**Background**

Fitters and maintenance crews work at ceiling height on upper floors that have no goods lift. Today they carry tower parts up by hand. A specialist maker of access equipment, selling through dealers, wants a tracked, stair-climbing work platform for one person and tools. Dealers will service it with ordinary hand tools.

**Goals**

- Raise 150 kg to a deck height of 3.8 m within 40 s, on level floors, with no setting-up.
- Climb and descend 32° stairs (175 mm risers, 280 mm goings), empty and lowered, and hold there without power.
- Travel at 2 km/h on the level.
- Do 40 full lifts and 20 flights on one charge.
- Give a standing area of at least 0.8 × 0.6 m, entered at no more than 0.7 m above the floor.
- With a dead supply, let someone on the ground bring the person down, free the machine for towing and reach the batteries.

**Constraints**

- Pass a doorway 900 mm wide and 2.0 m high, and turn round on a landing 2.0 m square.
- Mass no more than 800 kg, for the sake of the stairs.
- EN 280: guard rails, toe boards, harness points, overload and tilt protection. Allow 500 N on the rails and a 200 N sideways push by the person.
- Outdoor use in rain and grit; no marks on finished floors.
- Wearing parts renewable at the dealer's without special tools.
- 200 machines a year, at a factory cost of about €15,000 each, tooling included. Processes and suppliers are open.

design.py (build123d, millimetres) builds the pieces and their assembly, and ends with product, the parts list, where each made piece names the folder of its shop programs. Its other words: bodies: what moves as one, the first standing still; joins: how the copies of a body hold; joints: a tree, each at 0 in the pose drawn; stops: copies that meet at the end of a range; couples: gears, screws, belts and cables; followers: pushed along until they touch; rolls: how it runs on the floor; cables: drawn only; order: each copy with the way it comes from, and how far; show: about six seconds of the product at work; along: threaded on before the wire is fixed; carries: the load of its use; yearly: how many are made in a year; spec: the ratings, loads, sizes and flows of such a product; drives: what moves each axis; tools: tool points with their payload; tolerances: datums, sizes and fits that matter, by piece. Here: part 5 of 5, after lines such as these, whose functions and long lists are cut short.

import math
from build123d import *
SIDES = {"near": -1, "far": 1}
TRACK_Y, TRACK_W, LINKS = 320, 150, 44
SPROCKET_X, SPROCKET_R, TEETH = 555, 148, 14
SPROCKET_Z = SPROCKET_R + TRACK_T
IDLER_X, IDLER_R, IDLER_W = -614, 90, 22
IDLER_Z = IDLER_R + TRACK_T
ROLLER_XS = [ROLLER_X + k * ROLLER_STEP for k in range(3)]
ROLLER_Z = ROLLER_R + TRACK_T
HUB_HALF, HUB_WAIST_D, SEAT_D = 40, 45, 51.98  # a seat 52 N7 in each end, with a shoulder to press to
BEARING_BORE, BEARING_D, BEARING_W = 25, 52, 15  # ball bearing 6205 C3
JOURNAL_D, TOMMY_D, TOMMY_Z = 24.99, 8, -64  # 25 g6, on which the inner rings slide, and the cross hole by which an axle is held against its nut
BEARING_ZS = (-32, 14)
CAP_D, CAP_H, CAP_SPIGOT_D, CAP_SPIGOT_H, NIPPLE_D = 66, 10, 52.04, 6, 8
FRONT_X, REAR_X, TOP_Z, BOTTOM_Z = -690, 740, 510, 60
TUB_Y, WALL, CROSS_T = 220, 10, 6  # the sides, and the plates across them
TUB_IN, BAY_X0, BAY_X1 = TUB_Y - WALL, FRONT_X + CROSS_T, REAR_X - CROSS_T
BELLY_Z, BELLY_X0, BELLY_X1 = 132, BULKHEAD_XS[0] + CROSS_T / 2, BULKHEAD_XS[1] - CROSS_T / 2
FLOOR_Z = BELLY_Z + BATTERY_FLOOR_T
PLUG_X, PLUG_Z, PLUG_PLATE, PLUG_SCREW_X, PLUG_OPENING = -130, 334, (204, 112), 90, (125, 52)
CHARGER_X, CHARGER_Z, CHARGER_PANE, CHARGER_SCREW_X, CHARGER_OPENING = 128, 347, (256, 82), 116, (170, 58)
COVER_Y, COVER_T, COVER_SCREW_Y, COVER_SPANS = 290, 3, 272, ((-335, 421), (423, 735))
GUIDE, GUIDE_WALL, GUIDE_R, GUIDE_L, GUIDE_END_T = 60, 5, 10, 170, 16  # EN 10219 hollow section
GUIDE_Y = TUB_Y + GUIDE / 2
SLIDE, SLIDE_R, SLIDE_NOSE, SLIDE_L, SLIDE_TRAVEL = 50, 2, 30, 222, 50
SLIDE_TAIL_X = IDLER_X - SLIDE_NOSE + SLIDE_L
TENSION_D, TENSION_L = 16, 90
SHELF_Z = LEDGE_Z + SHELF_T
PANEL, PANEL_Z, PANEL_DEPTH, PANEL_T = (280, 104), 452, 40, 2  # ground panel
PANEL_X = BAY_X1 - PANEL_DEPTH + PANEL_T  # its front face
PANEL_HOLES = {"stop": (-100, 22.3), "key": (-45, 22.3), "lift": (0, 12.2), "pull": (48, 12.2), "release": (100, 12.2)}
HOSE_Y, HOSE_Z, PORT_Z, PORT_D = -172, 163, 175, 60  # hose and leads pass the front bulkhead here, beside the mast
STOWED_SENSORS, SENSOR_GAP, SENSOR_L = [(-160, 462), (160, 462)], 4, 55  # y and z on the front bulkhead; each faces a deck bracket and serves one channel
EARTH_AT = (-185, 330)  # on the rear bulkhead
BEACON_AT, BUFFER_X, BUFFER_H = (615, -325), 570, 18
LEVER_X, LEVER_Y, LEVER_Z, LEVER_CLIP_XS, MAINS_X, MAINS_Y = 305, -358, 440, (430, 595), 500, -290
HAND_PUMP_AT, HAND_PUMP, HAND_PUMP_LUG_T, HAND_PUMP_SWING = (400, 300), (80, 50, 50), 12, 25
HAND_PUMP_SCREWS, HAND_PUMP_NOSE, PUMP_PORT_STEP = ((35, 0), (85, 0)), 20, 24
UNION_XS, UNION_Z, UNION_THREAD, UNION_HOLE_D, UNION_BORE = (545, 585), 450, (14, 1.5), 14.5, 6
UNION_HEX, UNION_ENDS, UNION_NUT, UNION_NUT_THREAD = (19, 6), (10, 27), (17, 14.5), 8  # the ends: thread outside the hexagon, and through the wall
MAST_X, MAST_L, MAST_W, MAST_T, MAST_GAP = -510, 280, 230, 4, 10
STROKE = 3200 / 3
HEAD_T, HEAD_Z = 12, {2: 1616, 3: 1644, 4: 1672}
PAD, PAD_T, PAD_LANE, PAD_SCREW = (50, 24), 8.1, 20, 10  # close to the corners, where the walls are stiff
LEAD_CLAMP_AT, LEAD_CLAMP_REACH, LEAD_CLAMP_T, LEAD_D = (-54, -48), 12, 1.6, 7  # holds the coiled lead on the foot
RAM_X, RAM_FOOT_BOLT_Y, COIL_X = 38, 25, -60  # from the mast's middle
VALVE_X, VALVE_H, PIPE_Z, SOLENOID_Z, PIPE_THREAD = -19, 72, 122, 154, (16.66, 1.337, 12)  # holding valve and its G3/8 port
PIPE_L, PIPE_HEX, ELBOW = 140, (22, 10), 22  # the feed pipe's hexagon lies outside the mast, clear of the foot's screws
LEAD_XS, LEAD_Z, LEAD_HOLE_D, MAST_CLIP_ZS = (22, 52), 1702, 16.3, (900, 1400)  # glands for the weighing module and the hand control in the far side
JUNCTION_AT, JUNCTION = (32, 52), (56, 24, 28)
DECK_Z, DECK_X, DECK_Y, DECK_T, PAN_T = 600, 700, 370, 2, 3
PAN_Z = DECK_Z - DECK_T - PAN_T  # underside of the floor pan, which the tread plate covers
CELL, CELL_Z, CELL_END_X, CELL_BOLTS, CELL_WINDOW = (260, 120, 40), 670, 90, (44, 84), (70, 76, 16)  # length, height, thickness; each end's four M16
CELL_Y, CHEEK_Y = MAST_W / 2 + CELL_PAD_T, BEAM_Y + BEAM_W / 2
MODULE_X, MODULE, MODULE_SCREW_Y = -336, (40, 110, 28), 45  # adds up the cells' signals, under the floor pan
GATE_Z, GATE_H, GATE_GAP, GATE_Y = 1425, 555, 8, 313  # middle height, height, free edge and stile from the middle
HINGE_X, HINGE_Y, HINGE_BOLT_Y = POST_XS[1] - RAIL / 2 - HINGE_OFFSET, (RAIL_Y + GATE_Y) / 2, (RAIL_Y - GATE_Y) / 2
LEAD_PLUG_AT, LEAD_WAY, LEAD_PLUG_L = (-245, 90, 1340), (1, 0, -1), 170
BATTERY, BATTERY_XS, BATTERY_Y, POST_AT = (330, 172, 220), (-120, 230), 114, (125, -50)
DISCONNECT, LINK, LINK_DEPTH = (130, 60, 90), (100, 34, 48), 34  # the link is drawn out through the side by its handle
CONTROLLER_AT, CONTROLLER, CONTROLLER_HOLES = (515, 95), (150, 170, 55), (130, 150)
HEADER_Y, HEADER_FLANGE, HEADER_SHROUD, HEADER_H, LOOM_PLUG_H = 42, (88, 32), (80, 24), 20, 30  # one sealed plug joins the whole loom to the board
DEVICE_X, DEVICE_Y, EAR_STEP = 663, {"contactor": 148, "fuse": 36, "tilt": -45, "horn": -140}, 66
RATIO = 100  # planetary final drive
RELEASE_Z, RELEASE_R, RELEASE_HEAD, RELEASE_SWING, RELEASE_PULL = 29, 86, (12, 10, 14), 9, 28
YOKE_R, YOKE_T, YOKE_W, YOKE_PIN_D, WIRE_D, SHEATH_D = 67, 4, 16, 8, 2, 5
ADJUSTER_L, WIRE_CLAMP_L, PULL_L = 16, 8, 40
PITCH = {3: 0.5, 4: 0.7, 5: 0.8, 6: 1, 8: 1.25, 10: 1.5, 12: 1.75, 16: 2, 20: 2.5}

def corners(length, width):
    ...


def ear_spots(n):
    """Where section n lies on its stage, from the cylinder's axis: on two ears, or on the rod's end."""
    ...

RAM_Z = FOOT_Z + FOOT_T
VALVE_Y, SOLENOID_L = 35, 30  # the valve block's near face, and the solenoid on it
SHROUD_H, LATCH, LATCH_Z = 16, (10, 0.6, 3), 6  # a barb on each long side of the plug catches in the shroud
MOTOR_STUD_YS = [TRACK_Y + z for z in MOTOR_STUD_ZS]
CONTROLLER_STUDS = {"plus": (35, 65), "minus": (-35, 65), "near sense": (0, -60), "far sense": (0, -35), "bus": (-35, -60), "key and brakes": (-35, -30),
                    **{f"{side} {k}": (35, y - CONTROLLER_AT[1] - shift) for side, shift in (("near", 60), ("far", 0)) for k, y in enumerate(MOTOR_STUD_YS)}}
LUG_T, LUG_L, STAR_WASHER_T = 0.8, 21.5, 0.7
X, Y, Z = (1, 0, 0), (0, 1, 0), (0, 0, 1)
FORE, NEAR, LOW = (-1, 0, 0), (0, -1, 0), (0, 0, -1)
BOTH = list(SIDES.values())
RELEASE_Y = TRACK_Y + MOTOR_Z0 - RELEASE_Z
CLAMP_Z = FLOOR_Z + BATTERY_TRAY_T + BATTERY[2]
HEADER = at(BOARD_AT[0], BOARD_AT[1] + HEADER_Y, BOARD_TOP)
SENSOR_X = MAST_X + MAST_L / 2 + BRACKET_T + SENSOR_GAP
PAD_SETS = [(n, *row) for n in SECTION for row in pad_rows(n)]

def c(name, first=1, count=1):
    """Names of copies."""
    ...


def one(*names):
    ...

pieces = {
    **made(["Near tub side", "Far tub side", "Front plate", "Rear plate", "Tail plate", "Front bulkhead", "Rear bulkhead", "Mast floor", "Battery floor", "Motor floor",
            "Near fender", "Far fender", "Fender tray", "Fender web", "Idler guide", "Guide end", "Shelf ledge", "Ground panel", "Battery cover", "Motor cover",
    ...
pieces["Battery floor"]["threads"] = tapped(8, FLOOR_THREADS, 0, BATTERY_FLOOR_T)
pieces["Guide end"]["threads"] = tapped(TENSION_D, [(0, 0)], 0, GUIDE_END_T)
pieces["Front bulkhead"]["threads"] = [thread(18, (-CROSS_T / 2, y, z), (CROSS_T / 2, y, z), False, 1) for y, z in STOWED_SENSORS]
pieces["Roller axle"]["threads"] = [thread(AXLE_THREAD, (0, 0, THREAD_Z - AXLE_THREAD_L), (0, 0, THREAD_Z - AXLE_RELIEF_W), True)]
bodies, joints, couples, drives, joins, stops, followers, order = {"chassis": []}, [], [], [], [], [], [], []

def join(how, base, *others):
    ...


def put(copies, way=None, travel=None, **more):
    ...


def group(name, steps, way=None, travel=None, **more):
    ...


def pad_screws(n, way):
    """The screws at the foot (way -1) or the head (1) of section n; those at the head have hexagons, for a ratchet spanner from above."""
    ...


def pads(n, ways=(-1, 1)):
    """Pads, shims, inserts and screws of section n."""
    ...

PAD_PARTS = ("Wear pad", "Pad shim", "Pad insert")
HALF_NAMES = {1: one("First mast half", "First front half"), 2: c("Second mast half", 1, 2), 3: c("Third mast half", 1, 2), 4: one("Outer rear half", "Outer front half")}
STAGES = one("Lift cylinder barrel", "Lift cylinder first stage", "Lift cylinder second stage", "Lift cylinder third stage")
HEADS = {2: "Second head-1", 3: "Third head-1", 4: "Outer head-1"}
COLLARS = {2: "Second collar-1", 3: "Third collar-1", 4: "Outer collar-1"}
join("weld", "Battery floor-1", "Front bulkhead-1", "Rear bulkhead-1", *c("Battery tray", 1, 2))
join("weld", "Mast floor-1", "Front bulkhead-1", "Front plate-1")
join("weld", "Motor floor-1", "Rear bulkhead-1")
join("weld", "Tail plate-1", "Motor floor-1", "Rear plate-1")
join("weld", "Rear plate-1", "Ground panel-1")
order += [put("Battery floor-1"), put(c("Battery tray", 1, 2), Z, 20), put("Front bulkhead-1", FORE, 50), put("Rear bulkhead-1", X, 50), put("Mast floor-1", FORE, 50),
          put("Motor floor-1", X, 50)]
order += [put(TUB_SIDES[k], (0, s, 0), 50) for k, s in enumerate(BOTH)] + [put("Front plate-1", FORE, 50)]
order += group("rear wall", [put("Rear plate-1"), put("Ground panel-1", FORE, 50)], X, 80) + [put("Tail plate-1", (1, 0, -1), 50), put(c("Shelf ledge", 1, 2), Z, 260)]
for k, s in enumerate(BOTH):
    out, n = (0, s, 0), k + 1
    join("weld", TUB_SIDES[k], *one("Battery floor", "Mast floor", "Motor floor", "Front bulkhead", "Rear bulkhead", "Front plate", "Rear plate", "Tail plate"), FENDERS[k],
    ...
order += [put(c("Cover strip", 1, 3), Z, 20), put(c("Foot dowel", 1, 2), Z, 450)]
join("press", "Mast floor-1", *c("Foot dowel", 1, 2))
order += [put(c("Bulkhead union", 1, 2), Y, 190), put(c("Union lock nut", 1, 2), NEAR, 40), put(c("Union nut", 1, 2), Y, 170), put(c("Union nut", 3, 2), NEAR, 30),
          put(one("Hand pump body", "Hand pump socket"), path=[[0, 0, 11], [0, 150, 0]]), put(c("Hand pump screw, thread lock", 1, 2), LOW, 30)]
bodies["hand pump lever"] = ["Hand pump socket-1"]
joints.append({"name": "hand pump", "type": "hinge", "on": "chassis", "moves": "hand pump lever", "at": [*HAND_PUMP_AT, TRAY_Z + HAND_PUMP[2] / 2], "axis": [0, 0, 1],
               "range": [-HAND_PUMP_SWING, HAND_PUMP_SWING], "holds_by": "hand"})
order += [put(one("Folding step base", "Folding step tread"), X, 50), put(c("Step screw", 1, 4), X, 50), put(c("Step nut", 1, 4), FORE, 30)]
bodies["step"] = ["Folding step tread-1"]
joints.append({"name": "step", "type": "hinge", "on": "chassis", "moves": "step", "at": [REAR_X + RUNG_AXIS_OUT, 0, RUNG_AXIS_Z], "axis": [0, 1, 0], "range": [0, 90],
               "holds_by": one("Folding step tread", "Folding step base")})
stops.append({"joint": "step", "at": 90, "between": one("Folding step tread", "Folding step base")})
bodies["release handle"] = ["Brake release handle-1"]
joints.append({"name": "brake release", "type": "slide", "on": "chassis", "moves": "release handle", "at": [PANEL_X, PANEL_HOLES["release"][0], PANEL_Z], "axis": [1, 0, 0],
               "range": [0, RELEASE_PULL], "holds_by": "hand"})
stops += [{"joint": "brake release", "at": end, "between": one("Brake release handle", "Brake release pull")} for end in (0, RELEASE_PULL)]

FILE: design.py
def wheel(name, w, carrier, shaft, body, x, z, s):
    """Wheel number w on its two bearings; returns the copies that stay with its axle."""
    inner, outer, out, inward = c("Wheel bearing inner ring", 2 * w - 1, 2), c("Wheel bearing outer ring", 2 * w - 1, 2), (0, s, 0), (0, -s, 0)
    bodies[name] = [body, *outer, f"Wheel seal-{w}", f"Hub cap-{w}", f"Grease nipple-{w}"]
    joints.append({"name": name, "type": "hinge", "on": carrier, "moves": name, "at": [x, s * TRACK_Y, z], "axis": [0, -1, 0]})
    join("press", body, *outer, f"Wheel seal-{w}", f"Hub cap-{w}")
    join("snap", shaft, f"Shaft circlip-{w}")
    order.extend(group(name + " with bearings", [put(body), put([inner[0], outer[0]], inward, 60), put([inner[1], outer[1]], out, 60), put(f"Wheel seal-{w}", inward, 40)], out, 160))
    order.extend([put(f"Shaft circlip-{w}", out, 60), put(f"Hub cap-{w}", out, 60), put(f"Grease nipple-{w}", out, 30)])
    return [*inner, f"Shaft circlip-{w}"]


for k, (side, s) in enumerate(SIDES.items()):
    n, out, inward, middle = k + 1, (0, s, 0), (0, -s, 0), [SPROCKET_X, s * TRACK_Y, SPROCKET_Z]
    hub_parts = [f"Final drive hub-{n}", *c("Oil plug", 2 * k + 1, 2)]
    rotor_parts = [f"Travel motor rotor-{n}", f"Final drive sun shaft-{n}", f"Travel brake disc-{n}"]
    fixed_parts = [f"Final drive spindle-{n}", *c("Final drive bearing", 2 * k + 1, 2), f"Travel motor stator-{n}", f"Travel brake body-{n}", f"Motor encoder-{n}"]
    bodies[f"{side} sprocket"] = [*hub_parts, f"Sprocket-{n}", *c("Sprocket washer", 5 * k + 1, 5), *c("Sprocket bolt", 5 * k + 1, 5)]
    bodies[f"{side} rotor"] = rotor_parts
    joints += [{"name": f"{side} {part}", "type": "hinge", "on": "chassis", "moves": f"{side} {part}", "at": middle, "axis": [0, -1, 0]} for part in ("sprocket", "rotor")]
    couples.append({"follows": f"{side} rotor", "drive": f"{side} sprocket", "ratio": -RATIO, "between": [f"Final drive sun shaft-{n}", f"Final drive hub-{n}"], "unit": True})
    # 45 A give the rated torque, which climbs 32 degree stairs; 90 A give the peak, for starting and turning. The brake holds 1,600 N m at the sprocket
    drives.append({"joint": f"{side} sprocket", "by": [f"Travel motor stator-{n}", f"Travel motor rotor-{n}"], "rated": 387, "peak": 770, "speed": 225, "brake": True})
    lever, fitting = f"Brake release lever-{n}", ("Release nipple seat-1", "Release adjuster-1")[k]
    bodies[f"{side} release lever"] = [lever, fitting]
    joints.append({"name": f"{side} release lever", "type": "hinge", "on": "chassis", "moves": f"{side} release lever", "at": [SPROCKET_X, s * RELEASE_Y, SPROCKET_Z],
                   "axis": [s, 0, 0], "range": [0, RELEASE_SWING]})
    couples.append({"follows": f"{side} release lever", "drive": "brake release", "ratio": RELEASE_SWING / RELEASE_PULL, "cable": True})
    dowels = c("Drive plate dowel", 2 * k + 1, 2)
    join("press", f"Drive plate-{n}", *dowels)
    order += group(f"{side} drive", [put(fixed_parts + hub_parts + rotor_parts), *group(f"{side} drive plate", [put(f"Drive plate-{n}"), put(dowels, inward, 30)], inward, 240),
                                     put(c("Drive screw", 8 * k + 1, 8), inward, 260), put(lever, Z, 90), put(f"Release pin, thread lock-{2 * k + 1}", FORE, 20),
                                     put(f"Release pin, thread lock-{2 * k + 2}", X, 20), put(fitting, out, 20)], out, 420)
    order += [put(c("Drive plate screw, thread lock", 4 * k + 1, 4), out, 180),
              put(f"Sprocket-{n}", out, 100), put(c("Sprocket washer", 5 * k + 1, 5), out, 70), put(c("Sprocket bolt", 5 * k + 1, 5), out, 100)]
    join("weld", f"Idler slide-{n}", f"Idler axle-{n}")
    order += group(f"{side} idler carrier", [put(f"Idler slide-{n}"), put(f"Idler axle-{n}", out, 60)], FORE, 320)
    order += group(f"{side} adjuster", [put(f"Tension screw-{n}"), put(f"Tension lock nut-{n}", FORE, 90)], X, 70)
    order += [put(c("Roller axle", 3 * k + 1, 3), out, 220), put(c("Axle washer", 3 * k + 1, 3), inward, 40), put(c("Axle nut", 3 * k + 1, 3), inward, 40)]
    stops.append({"joint": f"{side} idler slide", "at": SLIDE_TRAVEL, "between": [f"Idler axle-{n}", f"Idler guide-{n}"]})
    joints += [{"name": f"{side} idler slide", "type": "slide", "on": "chassis", "moves": f"{side} idler slide", "at": [IDLER_X, s * GUIDE_Y, IDLER_Z], "axis": [1, 0, 0],
                "range": [0, SLIDE_TRAVEL]},
               {"name": f"{side} tension screw", "type": "screw", "on": "chassis", "moves": f"{side} tension screw", "at": [SLIDE_TAIL_X, s * GUIDE_Y, IDLER_Z], "axis": [1, 0, 0],
                "pitch": PITCH[TENSION_D], "range": [0, 360 * (SLIDE_TRAVEL + GUIDE_END_T) / PITCH[TENSION_D]], "comes_out": True,
                "holds_by": [f"Tension lock nut-{n}", f"Guide end-{n}"]}]
    bodies[f"{side} tension screw"] = [f"Tension screw-{n}", f"Tension lock nut-{n}"]
    followers.append({"joint": f"{side} idler slide", "between": [f"Idler slide-{n}", f"Tension screw-{n}"], "toward": 1})
    bodies[f"{side} idler slide"] = [f"Idler slide-{n}", f"Idler axle-{n}"]
    bodies[f"{side} idler slide"] += wheel(f"{side} idler", 7 + k, f"{side} idler slide", f"Idler axle-{n}", f"Idler-{n}", IDLER_X, IDLER_Z, s)
    couples.append({"follows": f"{side} idler", "drive": f"{side} sprocket", "between": [f"Sprocket-{n}", f"Idler-{n}"], "belt": f"Rubber track-{n}"})
    for j, x in enumerate(ROLLER_XS):
        w = 3 * k + j + 1
        wheel(f"{side} roller {j + 1}", w, "chassis", f"Roller axle-{w}", f"Track roller-{w}", x, ROLLER_Z, s)
        couples.append({"follows": f"{side} roller {j + 1}", "drive": f"{side} sprocket", "between": [f"Sprocket-{n}", f"Track roller-{w}"], "belt": f"Rubber track-{n}"})
    order += [put(f"Rubber track-{n}", in_place="wound")]  # the endless track is levered over sprocket and drawn-back idler

# Power pack, supply and controls
join("snap", "Front bulkhead-1", "Bulkhead grommet-1")
order += [put("Bulkhead grommet-1", X, 20), put("Bulkhead edge strip-1", in_place="wound"),  # edge strips are pushed on round their windows
          *[put(copy, path=[[-30, 0, 0], [0, 0, 200]]) for copy in one("Earth washer", "Earth lug", "Earth screw")]]
order += [put(c("Stowed sensor", 1, 2), X, 70), put(c("Sensor nut", 1, 2), X, 30), put(one("Pump manifold", "Pump motor", "Oil tank"), Z, 420),
          put(c("Power pack screw, thread lock", 1, 4), Z, 400), put(one("Battery disconnect", "Disconnect link"), path=[[0, 10, 0], [0, 0, 200]]),
          put("Battery charger-1", path=[[0, 10, 0], [0, 0, 220]]), put(c("Mounting screw, nylon patch", 1, 4), Y, 20),
          put(one("Disconnect plate", "Charger window"), NEAR, 15), put(c("Plate screw, thread lock", 1, 2), NEAR, 18),
          put(c("Window sleeve", 1, 2), NEAR, 15), put(c("Window washer", 1, 2), NEAR, 15), put(c("Window screw", 1, 2), NEAR, 18)]
bodies["disconnect link"] = ["Disconnect link-1"]
joints.append({"name": "disconnect", "type": "slide", "on": "chassis", "moves": "disconnect link", "at": [PLUG_X, -TUB_IN, PLUG_Z + 20], "axis": [0, -1, 0],
               "range": [0, LINK_DEPTH + LINK[2] + WALL + COVER_T], "comes_out": True, "holds_by": one("Disconnect link", "Battery disconnect")})
stops.append({"joint": "disconnect", "at": 0, "between": one("Disconnect link", "Battery disconnect")})
join("solder", "Main board-1", "Board header-1")
join("snap", "Board header-1", "Loom plug-1")
order += group("control set", [put("Control shelf-1"), put("Shelf edge strip-1", in_place="wound"),
                               put(one("Traction controller", "Line contactor", "Main fuse", "Tilt sensor", "Horn"), Z, 30),
                               put(c("Device screw, nylon patch", 1, 12), Z, 80),
                               put(c("Board standoff", 1, 4), Z, 80),
                               *group("fitted board", [put("Main board-1"), put(one("Board header", "Header seal"), Z, 20)], Z, 80), put(c("Board screw", 1, 4), Z, 80),
                               put("Case gasket-1", Z, 80), put("Board case-1", Z, 80), put(c("Case screw, nylon patch", 1, 4), Z, 80)], Z, 260)
order += [put(c("Shelf screw, thread lock", 1, 4), Z, 240), put("Loom plug-1", Z, 200), put(one("Small cable gland", "Large cable gland"), path=[[0, 15, 0], [0, 0, 100]]),
          put(one("Emergency stop body", "Emergency stop head"), X, 100), put(one("Key switch", "Lowering pull"), X, 100),
          put(one("Brake release pull", "Brake release handle"), X, 100),
          put("Lift switch-1", FORE, 50), put("Small panel nut-1", X, 60), put(c("Large panel nut", 1, 2) + c("Small panel nut", 2, 2), FORE, 50),
          put(one("Emergency stop contacts", "Key switch contacts"), FORE, 20), put(one("Beacon base", "Beacon lens"), Z, 30),
          put("Beacon nut-1", path=[[0, 0, -45], [0, -120, 0]]),
          put(c("Tool clip", 1, 3), path=[[0, 0, 12], [0, -120, 0]]), put(c("Clip screw", 1, 3), LOW, 15), put(c("Clip nut", 1, 3), path=[[0, 0, 10], [0, -120, 0]]),
          put("Mains plug-1", path=[[0, -20, 0], [0, 0, 22], [0, -100, 0]]), put(one("Prop pin grip", "Prop pin rod"), NEAR, 60)]
join("clamp", "Prop pin rod-1", *c("Tool clip", 1, 2))
join("clamp", "Mains plug-1", "Tool clip-3")
join("glue", "Battery cover-1", "Battery cover gasket-1", *c("Cover pull", 1, 2))
join("glue", "Motor cover-1", "Motor cover gasket-1")
joins += [[f"Battery tray-{n}", f"Tray liner-{n}", "glue"] for n in (1, 2)]
order += [put(c("Tray liner", 1, 2), Z, 400), put(c("Battery", 1, 2), Z, 400), put(c("Clamp rod", 1, 3), Z, 400), put("Battery clamp-1", path=[[0, 0, 30], [-6, 0, 0], [0, 0, 140]]),
          put(c("Clamp nut", 1, 3), path=[[0, 0, 30], [-6, 0, 0], [0, 0, 140]]),
          *group("front cover", [put("Battery cover-1"), put("Battery cover gasket-1", LOW, 10), put(c("Cover pull", 1, 2), Z, 30)], Z, 40),
          *group("rear cover", [put("Motor cover-1"), put("Motor cover gasket-1", LOW, 10), put(c("Deck buffer", 1, 2), Z, 40), put(c("Buffer nut", 1, 2), LOW, 30)], Z, 40),
          put(c("Cover bolt, thread lock", 1, 8), Z, 30)]


def pad_steps(n, way, raised=()):
    """Fits the pads at the head (way 1) or the foot (-1) of section n. For those at its foot, the copies in raised are lifted by a pad's length."""
    first = 8 * [(row[0], row[-1]) for row in PAD_SETS].index((n, way))
    outs = [out for a, b in corners(2, 2) for out in (Vector(a, 0, 0), Vector(0, b, 0))]
    aside = {"aside": {copy: [0, 0, PAD[0] + 10] for copy in raised}} if raised else {}
    steps, screws = [], []
    for k, (out, screw) in enumerate(zip(outs, pad_screws(n, way)), first + 1):
        pad, shim, insert = (f"{name}-{k}" for name in PAD_PARTS)
        join("press", pad, insert)
        steps += group(f"pad {k}", [put(pad), put(insert, -out * way, 10), put(shim, -out * way, 10)], out, 50, **aside)
        screws.append(put(screw, -out * way, 20))
    return steps + screws


def section_steps(n):
    """Welds section n, and fits its upper pads."""
    rear, front = HALF_NAMES[n]
    join("weld", rear, front)
    if n == 1:
        join("weld", "Mast foot-1", rear, front)
        return [put(rear), put(front, FORE, 30), put("Mast foot-1", LOW, 30), *pad_steps(n, 1)]
    join("weld", HEADS[n], rear, front)
    join("weld", rear, COLLARS[n])
    steps = [put(rear), put(HEADS[n], FORE, 160), put(front, FORE, 160), put(COLLARS[n], X, 120)]
    if n < 4:
        return steps + pad_steps(n, 1)
    join("weld", front, "Mast cleat-1", "Rail pad-1", *c("Deck bracket", 1, 2), *c("Cell pad", 1, 2))
    join("weld", rear, *c("Deck bracket", 1, 2))
    return steps + [put(one("Mast cleat", "Deck bracket", "Cell pad"), NEAR, 50), put(["Deck bracket-2", "Cell pad-2"], Y, 50), put("Rail pad-1", FORE, 30)]


# Each wider section is lowered over the last from above, and gets its lower pads afterwards
mast_steps = section_steps(1) + [put("Lead clamp-1", Z, 1600), put("Lead clamp screw, thread lock-1", Z, 1600), put(STAGES, Z, 1600), put(c("Cylinder screw", 1, 2), LOW, 50),
                                 put("Feed pipe-1", NEAR, 60)]
FORCES = {2: (19600, 21800, 59), 3: (10000, 11100, 115), 4: (5070, 5630, 228)}  # at 63 bar, at the relief valve's 70 bar, and mm/s at 11 l/min
CARRIER = {1: "chassis", 2: "second section", 3: "third section", 4: "basket"}
for n in (2, 3, 4):
    cushions, sleeves, washers, screws = (c(name, 2 * n - 3, len(ear_spots(n))) for name in ("Head cushion", "Float sleeve", "Collar washer", "Collar screw"))
    bush = [f"Lead bush-{n - 1}", f"Bush screw, nylon patch-{n - 1}"]
    welded = [*HALF_NAMES[n], HEADS[n], COLLARS[n], *([*c("Deck bracket", 1, 2), *c("Cell pad", 1, 2), *one("Mast cleat", "Rail pad")] if n == 4 else [])]
    upper_pads = pads(n, [1])
    bodies[CARRIER[n]] = [*welded, *pads(n), STAGES[n - 1], *cushions, *sleeves, *washers, *screws, *bush]
    joints.append({"name": f"mast {n - 1}", "type": "slide", "on": CARRIER[n - 1], "moves": CARRIER[n], "at": [MAST_X + RAM_X, 0, HEAD_Z[n]], "axis": [0, 0, 1],
                   "range": [0, STROKE]})
    stops += [{"joint": f"mast {n - 1}", "at": end, "between": [STAGES[n - 1], STAGES[n - 2]]} for end in (0, STROKE)]
    drives.append({"joint": f"mast {n - 1}", "by": STAGES[n - 2:n], "rated": FORCES[n][0], "peak": FORCES[n][1], "speed": FORCES[n][2], "brake": True})
    mast_steps += [put(cushions, Z, 100), *group(f"section {n}", section_steps(n), Z, 1650), *pad_steps(n, -1, welded + upper_pads),
                   *[put(copies, Z, 100) for copies in (sleeves, washers, screws, *bush)]]
mast_steps += [put(c("Casing screw, thread lock", 1, 2), FORE, 20), put("Lead junction-1", Z, 60), put("Junction screw, nylon patch-1", Z, 80)]
order += group("mast", mast_steps, Z, 480) + [put([f"Foot screw-{k + 1}", f"Foot screw-{k + 3}"], path=[[0, 0, 480], [0, 300 * s, 0]]) for k, s in enumerate(BOTH)]

# Basket: MAG welded in a jig
TOE_BOARDS = one("Near toe board", "Far toe board")
basket_steps = []
for k, s in enumerate(BOTH):
    n, sleeves = k + 1, [f"Beam sleeve-{k + 1}", f"Beam sleeve-{k + 3}"]
    ribs = [f"Deck rib-{n}", f"Deck rib-{n + 2}"]
    join("weld", f"Deck beam-{n}", *sleeves, *ribs, f"Post stub-{n}", f"Cell cheek-{n}", "Rear step-1", "Floor pan-1")
    join("weld", "Rear step-1", f"Step cap-{n}")
    join("weld", "Floor pan-1", *ribs, f"Post stub-{n}", TOE_BOARDS[k], f"Front post-{n}", f"Rear post-{n}")
    join("weld", TOE_BOARDS[k], "Front toe board-1", f"Front post-{n}", f"Rear post-{n}")
    join("weld", f"Front post-{n}", f"Mid rail-{n}", f"Top rail-{n}", "Rail loop-1")
    join("weld", f"Rear post-{n}", f"Mid rail-{n}", f"Top rail-{n}", "Gate sill-1", *c("Hinge sleeve", 4 * k + 1, 4))
    join("weld", f"Top rail-{n}", "Rail loop-2")
    join("weld", f"Harness anchor-{n}", f"Mid rail-{n}", ("Rear post-1", "Front post-2")[k])
    basket_steps += [*group(f"beam {n}", [put(f"Deck beam-{n}"), put(sleeves, Z, 80), put(f"Cell cheek-{n}", (0, s, 0), 20)], FORE, 30), put(f"Step cap-{n}", (0, s, 0), 20), put([*ribs, f"Post stub-{n}"], Z, 40)]
join("weld", "Floor pan-1", "Rear step-1", "Front toe board-1", "Gate sill-1")
join("weld", "Rail loop-2", "Rail gusset-1")
join("weld", "Control hanger-1", "Front post-2", *c("Hanger stop", 1, 2))
join("rests", "Rail guard-1", "Mid rail-2")
join("press", "Guard keeper-1", "Guard nut-1")
join("rests", "Control cradle-1", "Tread plate-1")
basket_steps = [put("Rear step-1"), *basket_steps, put("Floor pan-1", Z, 150), put(c("Front post", 1, 2) + c("Rear post", 1, 2), Z, 30),
                put(c("Hinge sleeve", 1, 8), X, 40), put("Gate sill-1", X, 40),
                put(TOE_BOARDS[0], NEAR, 40), put(TOE_BOARDS[1], Y, 40), put("Front toe board-1", FORE, 40), put("Mid rail-1", NEAR, 50), put("Mid rail-2", Y, 50),
                put(c("Top rail", 1, 2), Z, 50), put(c("Rail loop", 1, 2), FORE, 30), put("Harness anchor-1", NEAR, 40), put("Harness anchor-2", Y, 40),
                put("Rail gusset-1", LOW, 30), put("Control hanger-1", FORE, 30), put("Hanger stop-1", NEAR, 20), put("Hanger stop-2", Y, 20),
                put("Tread plate-1", Z, 1150), put(c("Tread screw", 1, 4), Z, 1150), put(c("Tread nut", 1, 4), LOW, 30),
                put("Weighing module-1", LOW, 70), put(c("Module screw, nylon patch", 1, 2), Z, 30)]
for k, s in enumerate(BOTH):
    basket_steps += [put(c("Side panel", 2 * k + 1, 2), (0, s, 0), 20), put(c("Panel rivet", 8 * k + 1, 8) + c("Rivet mandrel", 8 * k + 1, 8), (0, s, 0), 20)]
order += group("deck", basket_steps, Z, 1250)
order += [put(c("Deck bolt", 1, 4), Z, 120)]
for k, s in enumerate(BOTH):
    join("press", f"Load cell-{k + 1}", *c("Cell dowel", 2 * k + 1, 2), *c("Cell dowel", 2 * k + 5, 2))
    order += [*[put([f"{name}-{k + 1}", f"{name}-{k + 3}"], path=[[0, 0, -190], [0, 300 * s, 0]]) for name in ("Deck washer", "Deck nut")],
              put(f"Load cell-{k + 1}", Z, 150), put(f"Cell shim-{k + 1}", Z, 150), put(c("Cell washer", 4 * k + 1, 4) + c("Cell washer", 4 * k + 9, 4), (0, s, 0), 20),
              put(c("Cell screw, thread lock", 4 * k + 1, 4) + c("Cheek screw, thread lock", 4 * k + 1, 4), (0, s, 0), 70),
              put(c("Cell dowel", 2 * k + 1, 2) + c("Cell dowel", 2 * k + 5, 2), (0, s, 0), 70)]
order += [*[put(c(name, 1, 2), FORE, 30) for name in ("Gusset sleeve", "Gusset washer", "Gusset screw, thread lock")],
          put(c("Mast cable gland", 1, 2), Y, 30), put(c("Gland nut", 1, 2), path=[[0, -15, 0], [0, 0, 60]]), put(c("Mast lead clip", 1, 2), Y, 20),
          put(c("Mast clip screw, thread lock", 1, 2), Y, 20), put(c("Cap spacer", 1, 2), Z, 60), put("Mast cap-1", Z, 30), put(c("Cap screw", 1, 2), Z, 80),
          put("Rail guard-1", path=[[0, 0, 40], [0, 80, 0]]), *group("keeper", [put("Guard keeper-1"), put("Guard nut-1", Y, 10)], Y, 50),
          put(one("Guard knob", "Guard knob stud"), NEAR, 20)]
bodies["basket"] += TOE_BOARDS
for count, names in ((1, ["Mast cap", "Rear step", "Floor pan", "Tread plate", "Front toe board", "Gate sill", "Rail gusset", "Control hanger", "Rail guard", "Guard keeper", "Guard nut",
                          "Guard knob", "Guard knob stud", "Control cradle", "Hand control", "Hand control stop button", "Weighing module", "Lead junction",
                          "Junction screw, nylon patch"]),
                     (2, ["Cap spacer", "Cap screw", "Deck beam", "Step cap", "Front post", "Rear post", "Mid rail", "Top rail", "Rail loop", "Harness anchor",
                          "Gusset sleeve", "Gusset washer", "Gusset screw, thread lock", "Hanger stop", "Module screw, nylon patch", "Casing screw, thread lock",
                          "Mast cable gland", "Gland nut", "Mast lead clip", "Mast clip screw, thread lock", "Load cell", "Cell shim", "Cell cheek", "Post stub"]),
                     (4, ["Beam sleeve", "Deck rib", "Tread screw", "Tread nut", "Side panel", "Deck bolt", "Deck washer", "Deck nut", "Spring hinge post leaf",
                          "Gate stop", "Cradle screw, nylon patch"]),
                     (8, ["Post hinge screw", "Hinge sleeve", "Cell screw, thread lock", "Cheek screw, thread lock", "Cell dowel"]), (16, ["Panel rivet", "Rivet mandrel", "Cell washer"])):
    bodies["basket"] += [copy for name in names for copy in c(name, 1, count)]

for k, (side, s) in enumerate(SIDES.items()):
    n, caps, leaves, screws, nuts = k + 1, c("Stile cap", 2 * k + 1, 2), c("Spring hinge gate leaf", 2 * k + 1, 2), c("Gate hinge screw", 4 * k + 1, 4), c("Hinge nut",
        4 * k + 1, 4)
    sleeves = c("Hinge sleeve", 4 * k + 9, 4)
    bodies[f"{side} gate"] = [f"Gate stile-{n}", f"Gate hoop-{n}", *caps, *sleeves, *leaves, *screws, *nuts]
    join("weld", f"Gate stile-{n}", f"Gate hoop-{n}", *caps, *sleeves)
    # A hand pushes the leaf open, and the springs inside its bought hinges shut it against the stops
    joints.append({"name": f"{side} gate", "type": "hinge", "on": "basket", "moves": f"{side} gate", "at": [HINGE_X, s * HINGE_Y, GATE_Z], "axis": [0, 0, -s],
                   "range": [0, 90], "holds_by": "hand"})
    stops.append({"joint": f"{side} gate", "at": 0, "between": [f"Gate stile-{n}", f"Gate stop-{2 * k + 1}"]})
    order += group(f"{side} leaf", [put(f"Gate stile-{n}"), put(f"Gate hoop-{n}", (0, -s, 0), 30), put(caps[0], LOW, 20), put(caps[1], Z, 20), put(sleeves, X, 40),
                                    put(leaves + c("Spring hinge post leaf", 2 * k + 1, 2), FORE, 30), put(screws, FORE, 50), put(nuts, X, 20)],
                                    path=[[-60, 0, 0], [0, -45 * s, 0], [0, 0, 650]])
    order += [put(c("Gate stop", 2 * k + 1, 2), X, 30), put(c("Post hinge screw", 4 * k + 1, 4), FORE, 50)]
order += group("control", [put("Control cradle-1"), put(one("Hand control", "Hand control stop button"), NEAR, 150), put(c("Cradle screw, nylon patch", 1, 4), Y, 20)], Z, 1150)
order += [put("Lead plug-1", Z, 400)]
bodies["lead plug"] = ["Lead plug-1"]  # it hangs on the hand control's lead and swings freely with it
joints.append({"name": "lead plug", "type": "ball", "on": "basket", "moves": "lead plug", "at": list(LEAD_PLUG_AT), "axis": list(LEAD_WAY), "range": [-10, 10], "slack": True})


def route(d, finish, *corners_of_way, bend=None):
    """A cable along straight runs, with bends of a good three diameters' radius (a wire: its sheath's). Each corner is (x, y, z), on the chassis, or (body, x, y, z)."""
    owners, points = [p[0] if len(p) == 4 else "chassis" for p in corners_of_way], [Vector(p[-3:]) for p in corners_of_way]
    ways = [(b - a).normalized() for a, b in zip(points, points[1:])]
    through = [(owners[0], points[0], ways[0])]
    for owner, point, before, after in zip(owners[1:], points[1:], ways, ways[1:]):
        cut = 3.3 * (bend or d) * math.tan(math.radians(before.get_angle(after)) / 2)
        through += [(owner, point - before * cut, before), (owner, point + after * cut, after)] if cut > 0.01 else [(owner, point, before)]
    through.append((owners[-1], points[-1], ways[-1]))
    return {"d": d, "finish": finish, "through": [[owner, list(point), list(way)] for owner, point, way in through]}


def coiled(lead, tail, start, end, across, turns, owners):
    """Joins two cables by a coil about the line from start to end; across is its first radius."""
    a, step, u = Vector(start), (Vector(end) - Vector(start)) / (4 * turns), Vector(across)
    v = step.normalized().cross(u)
    spokes = [u, v, -u, -v]
    coil = [[owners[k * len(owners) // (4 * turns + 1)], list(a + step * k + spokes[k % 4]),
             list((spokes[(k + 1) % 4] * (math.pi / 2) + step).normalized())] for k in range(4 * turns + 1)]
    return {**lead, "through": lead["through"] + coil + tail["through"]}


RED, DARK, SIGNAL = "red rubber", "black rubber", "grey rubber"
LEADS = {"power pack": (-35, -5), "minus": (-35, 5), "near stowed": (-25, -5), "far stowed": (-25, 5), "mast": (-15, -5), "key and brakes": (-15, 5), "cylinder valve": (-5, -5),
         "traction bus": (-5, 5), "beacon": (5, -5), "contactor": (5, 5), "ground panel": (15, -5), "supply": (15, 5), "horn": (30, -5), "tilt": (30, 5)}  # where they leave the loom's plug


def plug(name, z):
    """From the loom's plug straight up to z."""
    x, y, foot = HEADER.position + (*LEADS[name], 0)
    return (x, y, foot + HEADER_H + SHROUD_H + LOOM_PLUG_H), (x, y, z)


def stud(name, z):
    """Above a terminal of the traction controller."""
    return CONTROLLER_AT[0] + CONTROLLER_STUDS[name][0], CONTROLLER_AT[1] + CONTROLLER_STUDS[name][1], z


def on_plug(s):
    """A point of the hanging lead, so far along from the plug's upper end."""
    return Vector(LEAD_PLUG_AT) + Vector(LEAD_WAY).normalized() * s


def on_basket(*points):
    return [("basket", *point) for point in points]


STUD_Z, POLE_Z = SHELF_Z + CONTROLLER[2] + 10, CLAMP_Z + 18
POLES = [(x + s * POST_AT[0], BATTERY_Y + POST_AT[1]) for x in BATTERY_XS for s in (-1, 1)]  # plus, link, link, minus
FUSE_YS, CONTACTOR_YS = ([DEVICE_Y[name] + s * 16 for s in BOTH] for name in ("fuse", "contactor"))
COIL_AT, DROP_X, MOTOR_LEAD_X, LINK_Y = MAST_X + COIL_X, -270, 615, -150
CLAMPED = (MAST_X + LEAD_CLAMP_AT[0] + LEAD_CLAMP_REACH, RAM_Z + LEAD_D / 2 + 2)  # x and z of the lead in its clamp
CLIPPED_Y, JUNCTION_Y = MAST_W / 2 + LEAD_D / 2 + 2, JUNCTION_AT[1] + JUNCTION[1] / 2
WEIGHING_X, CONTROL_X = (MAST_X + x for x in LEAD_XS)
EARTH_X, SOLENOID_Y, PUMP_PORT_X = BELLY_X1 - STAR_WASHER_T - 2, -VALVE_Y - SOLENOID_L, HAND_PUMP_AT[0] + HAND_PUMP_NOSE + HAND_PUMP[0]
UNION_YS = [TUB_Y + s * (end + UNION_NUT[1] - UNION_NUT_THREAD) for s, end in ((-1, UNION_ENDS[1]), (1, UNION_HEX[1] + UNION_ENDS[0]))]  # where hose and pipe leave their nuts
ELBOW_Y, WIRE_Z, HEAD_Y, CELL_LEAD_X = -VALVE_Y - PIPE_L, SPROCKET_Z + RELEASE_R, RELEASE_Y + RELEASE_HEAD[1] / 2, MAST_X + CELL[0] / 2 + 4
PULL_END, RELEASE_END = ((PANEL_X - length, PANEL_HOLES[name][0], PANEL_Z) for name, length in (("pull", 33), ("release", PULL_L)))
RELEASE_WAY = [(SPROCKET_X, RELEASE_END[1], WIRE_Z), (604, RELEASE_END[1], WIRE_Z), (604, *RELEASE_END[1:])]
# Rails: 24 V from two 12 V 100 Ah batteries in series, through the 350 A disconnect, 200 A fuse and 250 A line contactor, in 35 mm2;
# 230 V 3 A from the mains plug to the charger, whose earth is bonded to the chassis; it charges through the 25 A fuse and the disconnect;
# 24 V 7.5 A for the controls, from the control fuse through ground stop and key switch to the main board, and back to the battery's minus, both in 2.5 mm2;
# the board makes 5 V 0.5 A for its logic and the pressure sensor.
# Travel motors (45 A, 90 A peak): the controller's two channels, each by three leads of 10 mm2; brakes (1 A each) and encoders: its two 6 mm leads.
# Pump motor (120 A, never with the travel motors): its start contactor. That coil, the lowering valve and the pressure sensor: the main board's power pack lead.
# Holding valve, line contactor, horn and beacon: the main board's switched outputs. Tilt switch, both stowed sensors, lift switch and mirror contact: its inputs.
# Hand control and weighing module (24 V 0.5 A, CAN, stop loops, load contact): the mast lead. The two load cells: the weighing module, which trips at 165 kg.
# Three switched feeds follow one another on the board, each read back:
#   SAFE, for holding and lowering valve, is cut by the ground stop, the key, the platform stop (two relays) and the watchdog; the key at ground feeds it past the relays;
#   MOVE, for the line contactor and for the traction controller's key input and brakes, needs the far stowed sensor or the tilt switch's second channel as well;
#   LIFT, for the pump's contactor, needs the weighing module's contact as well.
# So either stop takes the current off the brakes by wire. The processor is the other channel: it reads the near stowed sensor, the first tilt channel and CAN,
# and allows nothing but lowering once the two disagree. The far sensor also frees the controller's full speed.
# The controller charges its link from the key input, and only then, and if the mirror contact shows it open, is the line contactor closed.
cables = [
    route(12, RED, (POLES[1][0] + 10, POLES[1][1], POLE_Z - 9), (POLES[2][0] - 10, POLES[2][1], POLE_Z - 9)),
    route(12, RED, (POLES[0][0], POLES[0][1] - 10, POLE_Z - 9), (POLES[0][0], LINK_Y, 354), (PLUG_X - DISCONNECT[0] / 2, LINK_Y, 354)),
    route(12, RED, (PLUG_X + DISCONNECT[0] / 2, LINK_Y, 354), (-22, LINK_Y, 354), (-22, 8, 412), (600, 8, 412), (DEVICE_X, FUSE_YS[0], 412), (DEVICE_X, FUSE_YS[0], SHELF_Z + 37)),
    route(12, RED, (DEVICE_X, FUSE_YS[1], SHELF_Z + 37), (DEVICE_X, FUSE_YS[1], 400), (DEVICE_X, CONTACTOR_YS[0], 400), (DEVICE_X, CONTACTOR_YS[0], SHELF_Z + 62)),
    route(12, RED, (DEVICE_X - 8, CONTACTOR_YS[1], SHELF_Z + 57), (559, 160, STUD_Z - 3)),
    route(12, RED, (DEVICE_X, CONTACTOR_YS[1], SHELF_Z + 62), (DEVICE_X, CONTACTOR_YS[1], 415), (560, 110, 432), (440, 10, 432), (-100, 10, 432), (-185, -85, 432), (-185, -85, 335)),
    route(12, DARK, (*POLES[3], POLE_Z), (*POLES[3], 424), stud("minus", 424), stud("minus", STUD_Z)),
    route(12, DARK, (-90, -85, 310), (-90, -85, 388), (-30, -5, 388), (290, -5, 388), (POLES[3][0] - 7, POLES[3][1] - 7, POLE_Z - 7)),
    route(6, RED, (100, -75, 367), (100, 22, 367), (170, 22, 410), (612, 22, 410), (DEVICE_X - 11, DEVICE_Y["fuse"], 410), (DEVICE_X - 11, DEVICE_Y["fuse"], SHELF_Z + 25)),
    route(3.5, "green and yellow rubber", (CHARGER_X + 92, EARTH_AT[0], 372), (EARTH_X, EARTH_AT[0], 372), (EARTH_X, EARTH_AT[0], EARTH_AT[1] + LUG_L)),
    route(6, DARK, (200, -75, 367), (200, -25, 367), (380, -25, 367), (POLES[3][0] + 3, POLES[3][1] - 9, 367)),
    route(8, DARK, (CHARGER_X + 92, -150, 360), (300, -150, 360), (300, -150, LEVER_Z), (300, MAINS_Y, LEVER_Z), (MAINS_X, MAINS_Y, LEVER_Z)),
    *[route(7, "orange rubber", (559, y, STUD_Z - 3), (MOTOR_LEAD_X, y, STUD_Z - 3), (MOTOR_LEAD_X, y, SPROCKET_Z + 15)) for y in MOTOR_STUD_YS],
    *[route(7, "orange rubber", (559, y - 60, STUD_Z - 3), (MOTOR_LEAD_X, y - 60, STUD_Z - 3), (MOTOR_LEAD_X, y - 60, z), (MOTOR_LEAD_X, -end, z), (MOTOR_LEAD_X, -end, SPROCKET_Z + 15))
      for y, end, z in zip(MOTOR_STUD_YS, MOTOR_STUD_YS[::-1], (262, 250, 238))],
    route(6, SIGNAL, (597, 15, SPROCKET_Z), (629, 15, SPROCKET_Z), (629, 15, 385), stud("far sense", 385), stud("far sense", STUD_Z)),
    route(6, SIGNAL, (597, -15, SPROCKET_Z), (629, -15, SPROCKET_Z), (629, -15, 394), stud("near sense", 394), stud("near sense", STUD_Z)),
    route(5, SIGNAL, *plug("traction bus", 395), stud("bus", 395), stud("bus", STUD_Z)),
    route(5, RED, *plug("key and brakes", 402), stud("key and brakes", 402), stud("key and brakes", STUD_Z)),
    route(5, DARK, *plug("minus", 400), (440, -20, 400), (400, 40, 385), (POLES[3][0] + 9, POLES[3][1] - 3, POLE_Z - 4)),
    route(5, RED, *plug("supply", 404), (560, -28, 404), (DEVICE_X - 18, -28, 380), (DEVICE_X - 18, 12, 345), (DEVICE_X - 6, FUSE_YS[0] - 5, SHELF_Z + 31)),

    route(4, SIGNAL, *plug("contactor", 421), (560, 110, 421), (DEVICE_X - 38, 148, 400), (DEVICE_X - 38, 148, 335), (DEVICE_X - 22, 148, 335)),
    route(4, SIGNAL, *plug("tilt", 390), (DEVICE_X, -55, 390), (DEVICE_X, -55, SHELF_Z + 28)),
    route(4, SIGNAL, *plug("horn", 390), (DEVICE_X, DEVICE_Y["horn"], 390), (DEVICE_X, DEVICE_Y["horn"], SHELF_Z + 36)),
    route(4, SIGNAL, *plug("beacon", 460), (BEACON_AT[0], -170, 460), (*BEACON_AT, 460), (*BEACON_AT, TOP_Z - 14)),
    route(6, SIGNAL, *plug("ground panel", PANEL_Z), (600, -108, PANEL_Z), (PANEL_X - 47, -108, PANEL_Z)),
    route(4, SIGNAL, (PANEL_X - 47, -95, PANEL_Z + 12), (625, -95, PANEL_Z + 12), (625, -52, PANEL_Z + 12), (PANEL_X - 47, -52, PANEL_Z + 12)),
    route(4, SIGNAL, (PANEL_X - 47, -38, PANEL_Z + 8), (628, -38, PANEL_Z + 8), (628, 0, PANEL_Z + 8), (PANEL_X - 33, 0, PANEL_Z + 8)),
    route(6, SIGNAL, *plug("power pack", 400), (60, -100, 400), (-4, -46, 400), (-4, -46, 350)),
    route(4, SIGNAL, (0, -56, 328), (0, -70, 328)),
    route(4, SIGNAL, (0, -80, 340), (0, -80, 358), (-50, -105, 358), (-155, -105, 358), (-155, -105, 335)),
    *[route(4, SIGNAL, *plug(f"{side} stowed", 441), (400, y, 441), (-289, y, 441), (-289, *spot), (SENSOR_X + SENSOR_L, *spot))
      for side, spot, y in zip(SIDES, STOWED_SENSORS, (-70, -60))],
    route(5, SIGNAL, *plug("cylinder valve", 460), (440, -160, 460), (330, HOSE_Y - 14, 460), (DROP_X, HOSE_Y - 14, 460), (DROP_X, HOSE_Y - 14, 182), (-470, HOSE_Y - 14, 182),
          (MAST_X + VALVE_X + 6, HOSE_Y - 14, SOLENOID_Z), (MAST_X + VALVE_X + 6, SOLENOID_Y, SOLENOID_Z)),
    # The lowering pull opens both valves by hand, and the release pull lifts both brakes for as long as it is held
    route(5, DARK, PULL_END, (600, 24, 470), (400, -100, 470), (250, HOSE_Y, 470), (DROP_X, HOSE_Y, 470), (DROP_X, HOSE_Y, 190), (-470, HOSE_Y, 190),
          (MAST_X + VALVE_X - 6, HOSE_Y, SOLENOID_Z), (MAST_X + VALVE_X - 6, SOLENOID_Y, SOLENOID_Z)),
    route(5, DARK, PULL_END, (615, 30, 461), (420, -8, 461), (60, -8, 461), (6, -34, 461), (6, -34, 350)),
    route(SHEATH_D, DARK, ("far release lever", SPROCKET_X, HEAD_Y + ADJUSTER_L - 10, WIRE_Z), *RELEASE_WAY, RELEASE_END),
    route(WIRE_D, "steel", ("near release lever", SPROCKET_X, 4 - HEAD_Y - WIRE_CLAMP_L, WIRE_Z), ("far release lever", SPROCKET_X, HEAD_Y, WIRE_Z), *RELEASE_WAY,
          ("release handle", RELEASE_END[0] + 4, *RELEASE_END[1:]), bend=SHEATH_D),
    # Hydraulics: a DN6 hose to the cylinder; from the tank to the hand pump and back, DN5 hoses between the batteries and the tank, and 8 x 1 pipes in the fender
    route(14, DARK, (-15, HOSE_Y, HOSE_Z), (-370, HOSE_Y, HOSE_Z), (-460, ELBOW_Y, PIPE_Z), (MAST_X + VALVE_X + 30, ELBOW_Y, PIPE_Z)),
    *[route(8, "zinc steel", (PUMP_PORT_X, HAND_PUMP_AT[1] + s * PUMP_PORT_STEP / 2, UNION_Z), (x, HAND_PUMP_AT[1] + s * PUMP_PORT_STEP / 2, UNION_Z), (x, UNION_YS[1], UNION_Z))
      for s, x in zip(BOTH, UNION_XS)],
    *[route(10, DARK, (x, UNION_YS[0], UNION_Z), (x, lane, UNION_Z), (turn, lane, UNION_Z), (turn, y, UNION_Z), (0, y, UNION_Z), (0, y, FLOOR_Z + 160))
      for x, lane, turn, y in zip(UNION_XS, (18, 4), (70, 85), (-120, -145))],
    coiled(route(LEAD_D, DARK, *plug("mast", 450), (400, HOSE_Y + 14, 450), (DROP_X, HOSE_Y + 14, 450), (DROP_X, HOSE_Y + 14, 182), (CLAMPED[0], HOSE_Y + 14, 182),
                 (CLAMPED[0], -95, CLAMPED[1]), (CLAMPED[0], 45, CLAMPED[1]), (COIL_AT - 22, 54, 205), (COIL_AT - 22, 18, 221)),
           route(LEAD_D, DARK, *on_basket((COIL_AT + 2, -23, LEAD_Z - 2), (-535, -25, LEAD_Z), (-535, JUNCTION_AT[1], LEAD_Z), (MAST_X + JUNCTION_AT[0] - JUNCTION[0] / 2, JUNCTION_AT[1], LEAD_Z))),
           (COIL_AT, 0, 225), (COIL_AT, 0, 1692), (-22, 0, 0), 72, list(CARRIER.values())),
    route(LEAD_D, DARK, *on_basket((WEIGHING_X, JUNCTION_Y, LEAD_Z), (WEIGHING_X, 170, LEAD_Z), (WEIGHING_X, 170, 1620), (WEIGHING_X, CLIPPED_Y, 1480), (WEIGHING_X, CLIPPED_Y, 580),
                                   (MODULE_X, CLIPPED_Y, 580), (MODULE_X, MODULE[1] / 2, 580))),
    *[route(4, SIGNAL, *on_basket((CELL_LEAD_X, s * (CELL_Y + CELL[2] / 2), CELL_Z), (-362, s * (CELL_Y + CELL[2] / 2), CELL_Z), (-366, s * 130, 625), (-366, s * 130, 548),
                                  (MODULE_X - 8, s * 95, 548), (MODULE_X - 8, s * 30, 548), (MODULE_X - 8, s * 30, PAN_Z - MODULE[2]))) for s in BOTH],
    route(LEAD_D, DARK, *on_basket((CONTROL_X, JUNCTION_Y, LEAD_Z), (CONTROL_X, 170, LEAD_Z), (CONTROL_X, 170, 1475), (-345, 112, 1428), on_plug(-60)), ("lead plug", *on_plug(LEAD_PLUG_L / 2))),
    coiled(route(5, DARK, ("lead plug", *on_plug(LEAD_PLUG_L / 2)), ("basket", *on_plug(LEAD_PLUG_L + 245))),
           route(5, DARK, *on_basket((440, 96, 792), (465, 98, 785), (465, 98, 760))),
           (80, 90, 1034), (410, 90, 805), (0, 16, 0), 26, ["basket"]),
]

product = {
    "name": "Tracked stair-climbing vertical mast lift, 3.8 m", "yearly": 200,
    "pieces": pieces, "bodies": bodies, "joins": joins, "joints": joints, "stops": stops, "couples": couples, "followers": followers, "drives": drives,
    "rolls": {"along": [-1, 0, 0], "wheels": [["near sprocket", "Sprocket-1"], ["far sprocket", "Sprocket-2"]]},
    "tools": [{"on": "Tread plate-1", "at": [200, 0, DECK_Z], "payload_kg": 150}],
    "carries": [{"on": ["Tread plate-1"], "newtons": 1470}],
    "tolerances": {**{name: {"features": [{"at": [0, 0, z + BEARING_W / 2], "d": SEAT_D, "size": [-0.019, 0.011], "ra": 1.6} for z in BEARING_ZS]}
                      for name in ("Track roller", "Idler")},  # 52 N7
                   **{name: {"features": [{"at": [0, 0, 0], "d": JOURNAL_D, "size": [-0.01, 0.003], "ra": 0.8}]} for name in ("Roller axle", "Idler axle")},  # 25 g6
                   "Hub cap": {"features": [{"at": [0, 0, -CAP_SPIGOT_H / 2], "d": CAP_SPIGOT_D, "size": [-0.01, 0.01]}]}},
    "cables": cables, "order": order,
    "show": [{"move": {"step": 90, "near gate": 80, "far gate": 80}, "seconds": 0.8}, {"move": {"step": 0, "near gate": 0, "far gate": 0}, "seconds": 0.6},
             {"move": {"roll": 600}, "seconds": 1.5}, *[{"move": {f"mast {k}": STROKE}, "seconds": seconds} for k, seconds in ((1, 1.2), (2, 0.7), (3, 0.5))],
             *[{"move": {f"mast {k}": 0}, "seconds": seconds} for k, seconds in ((3, 0.3), (2, 0.4), (1, 0.7))]],
    "spec": {"size": [1503, 790, 1735], "grams": 800000, "volts": 24, "use": "vehicle, outdoor"},
}
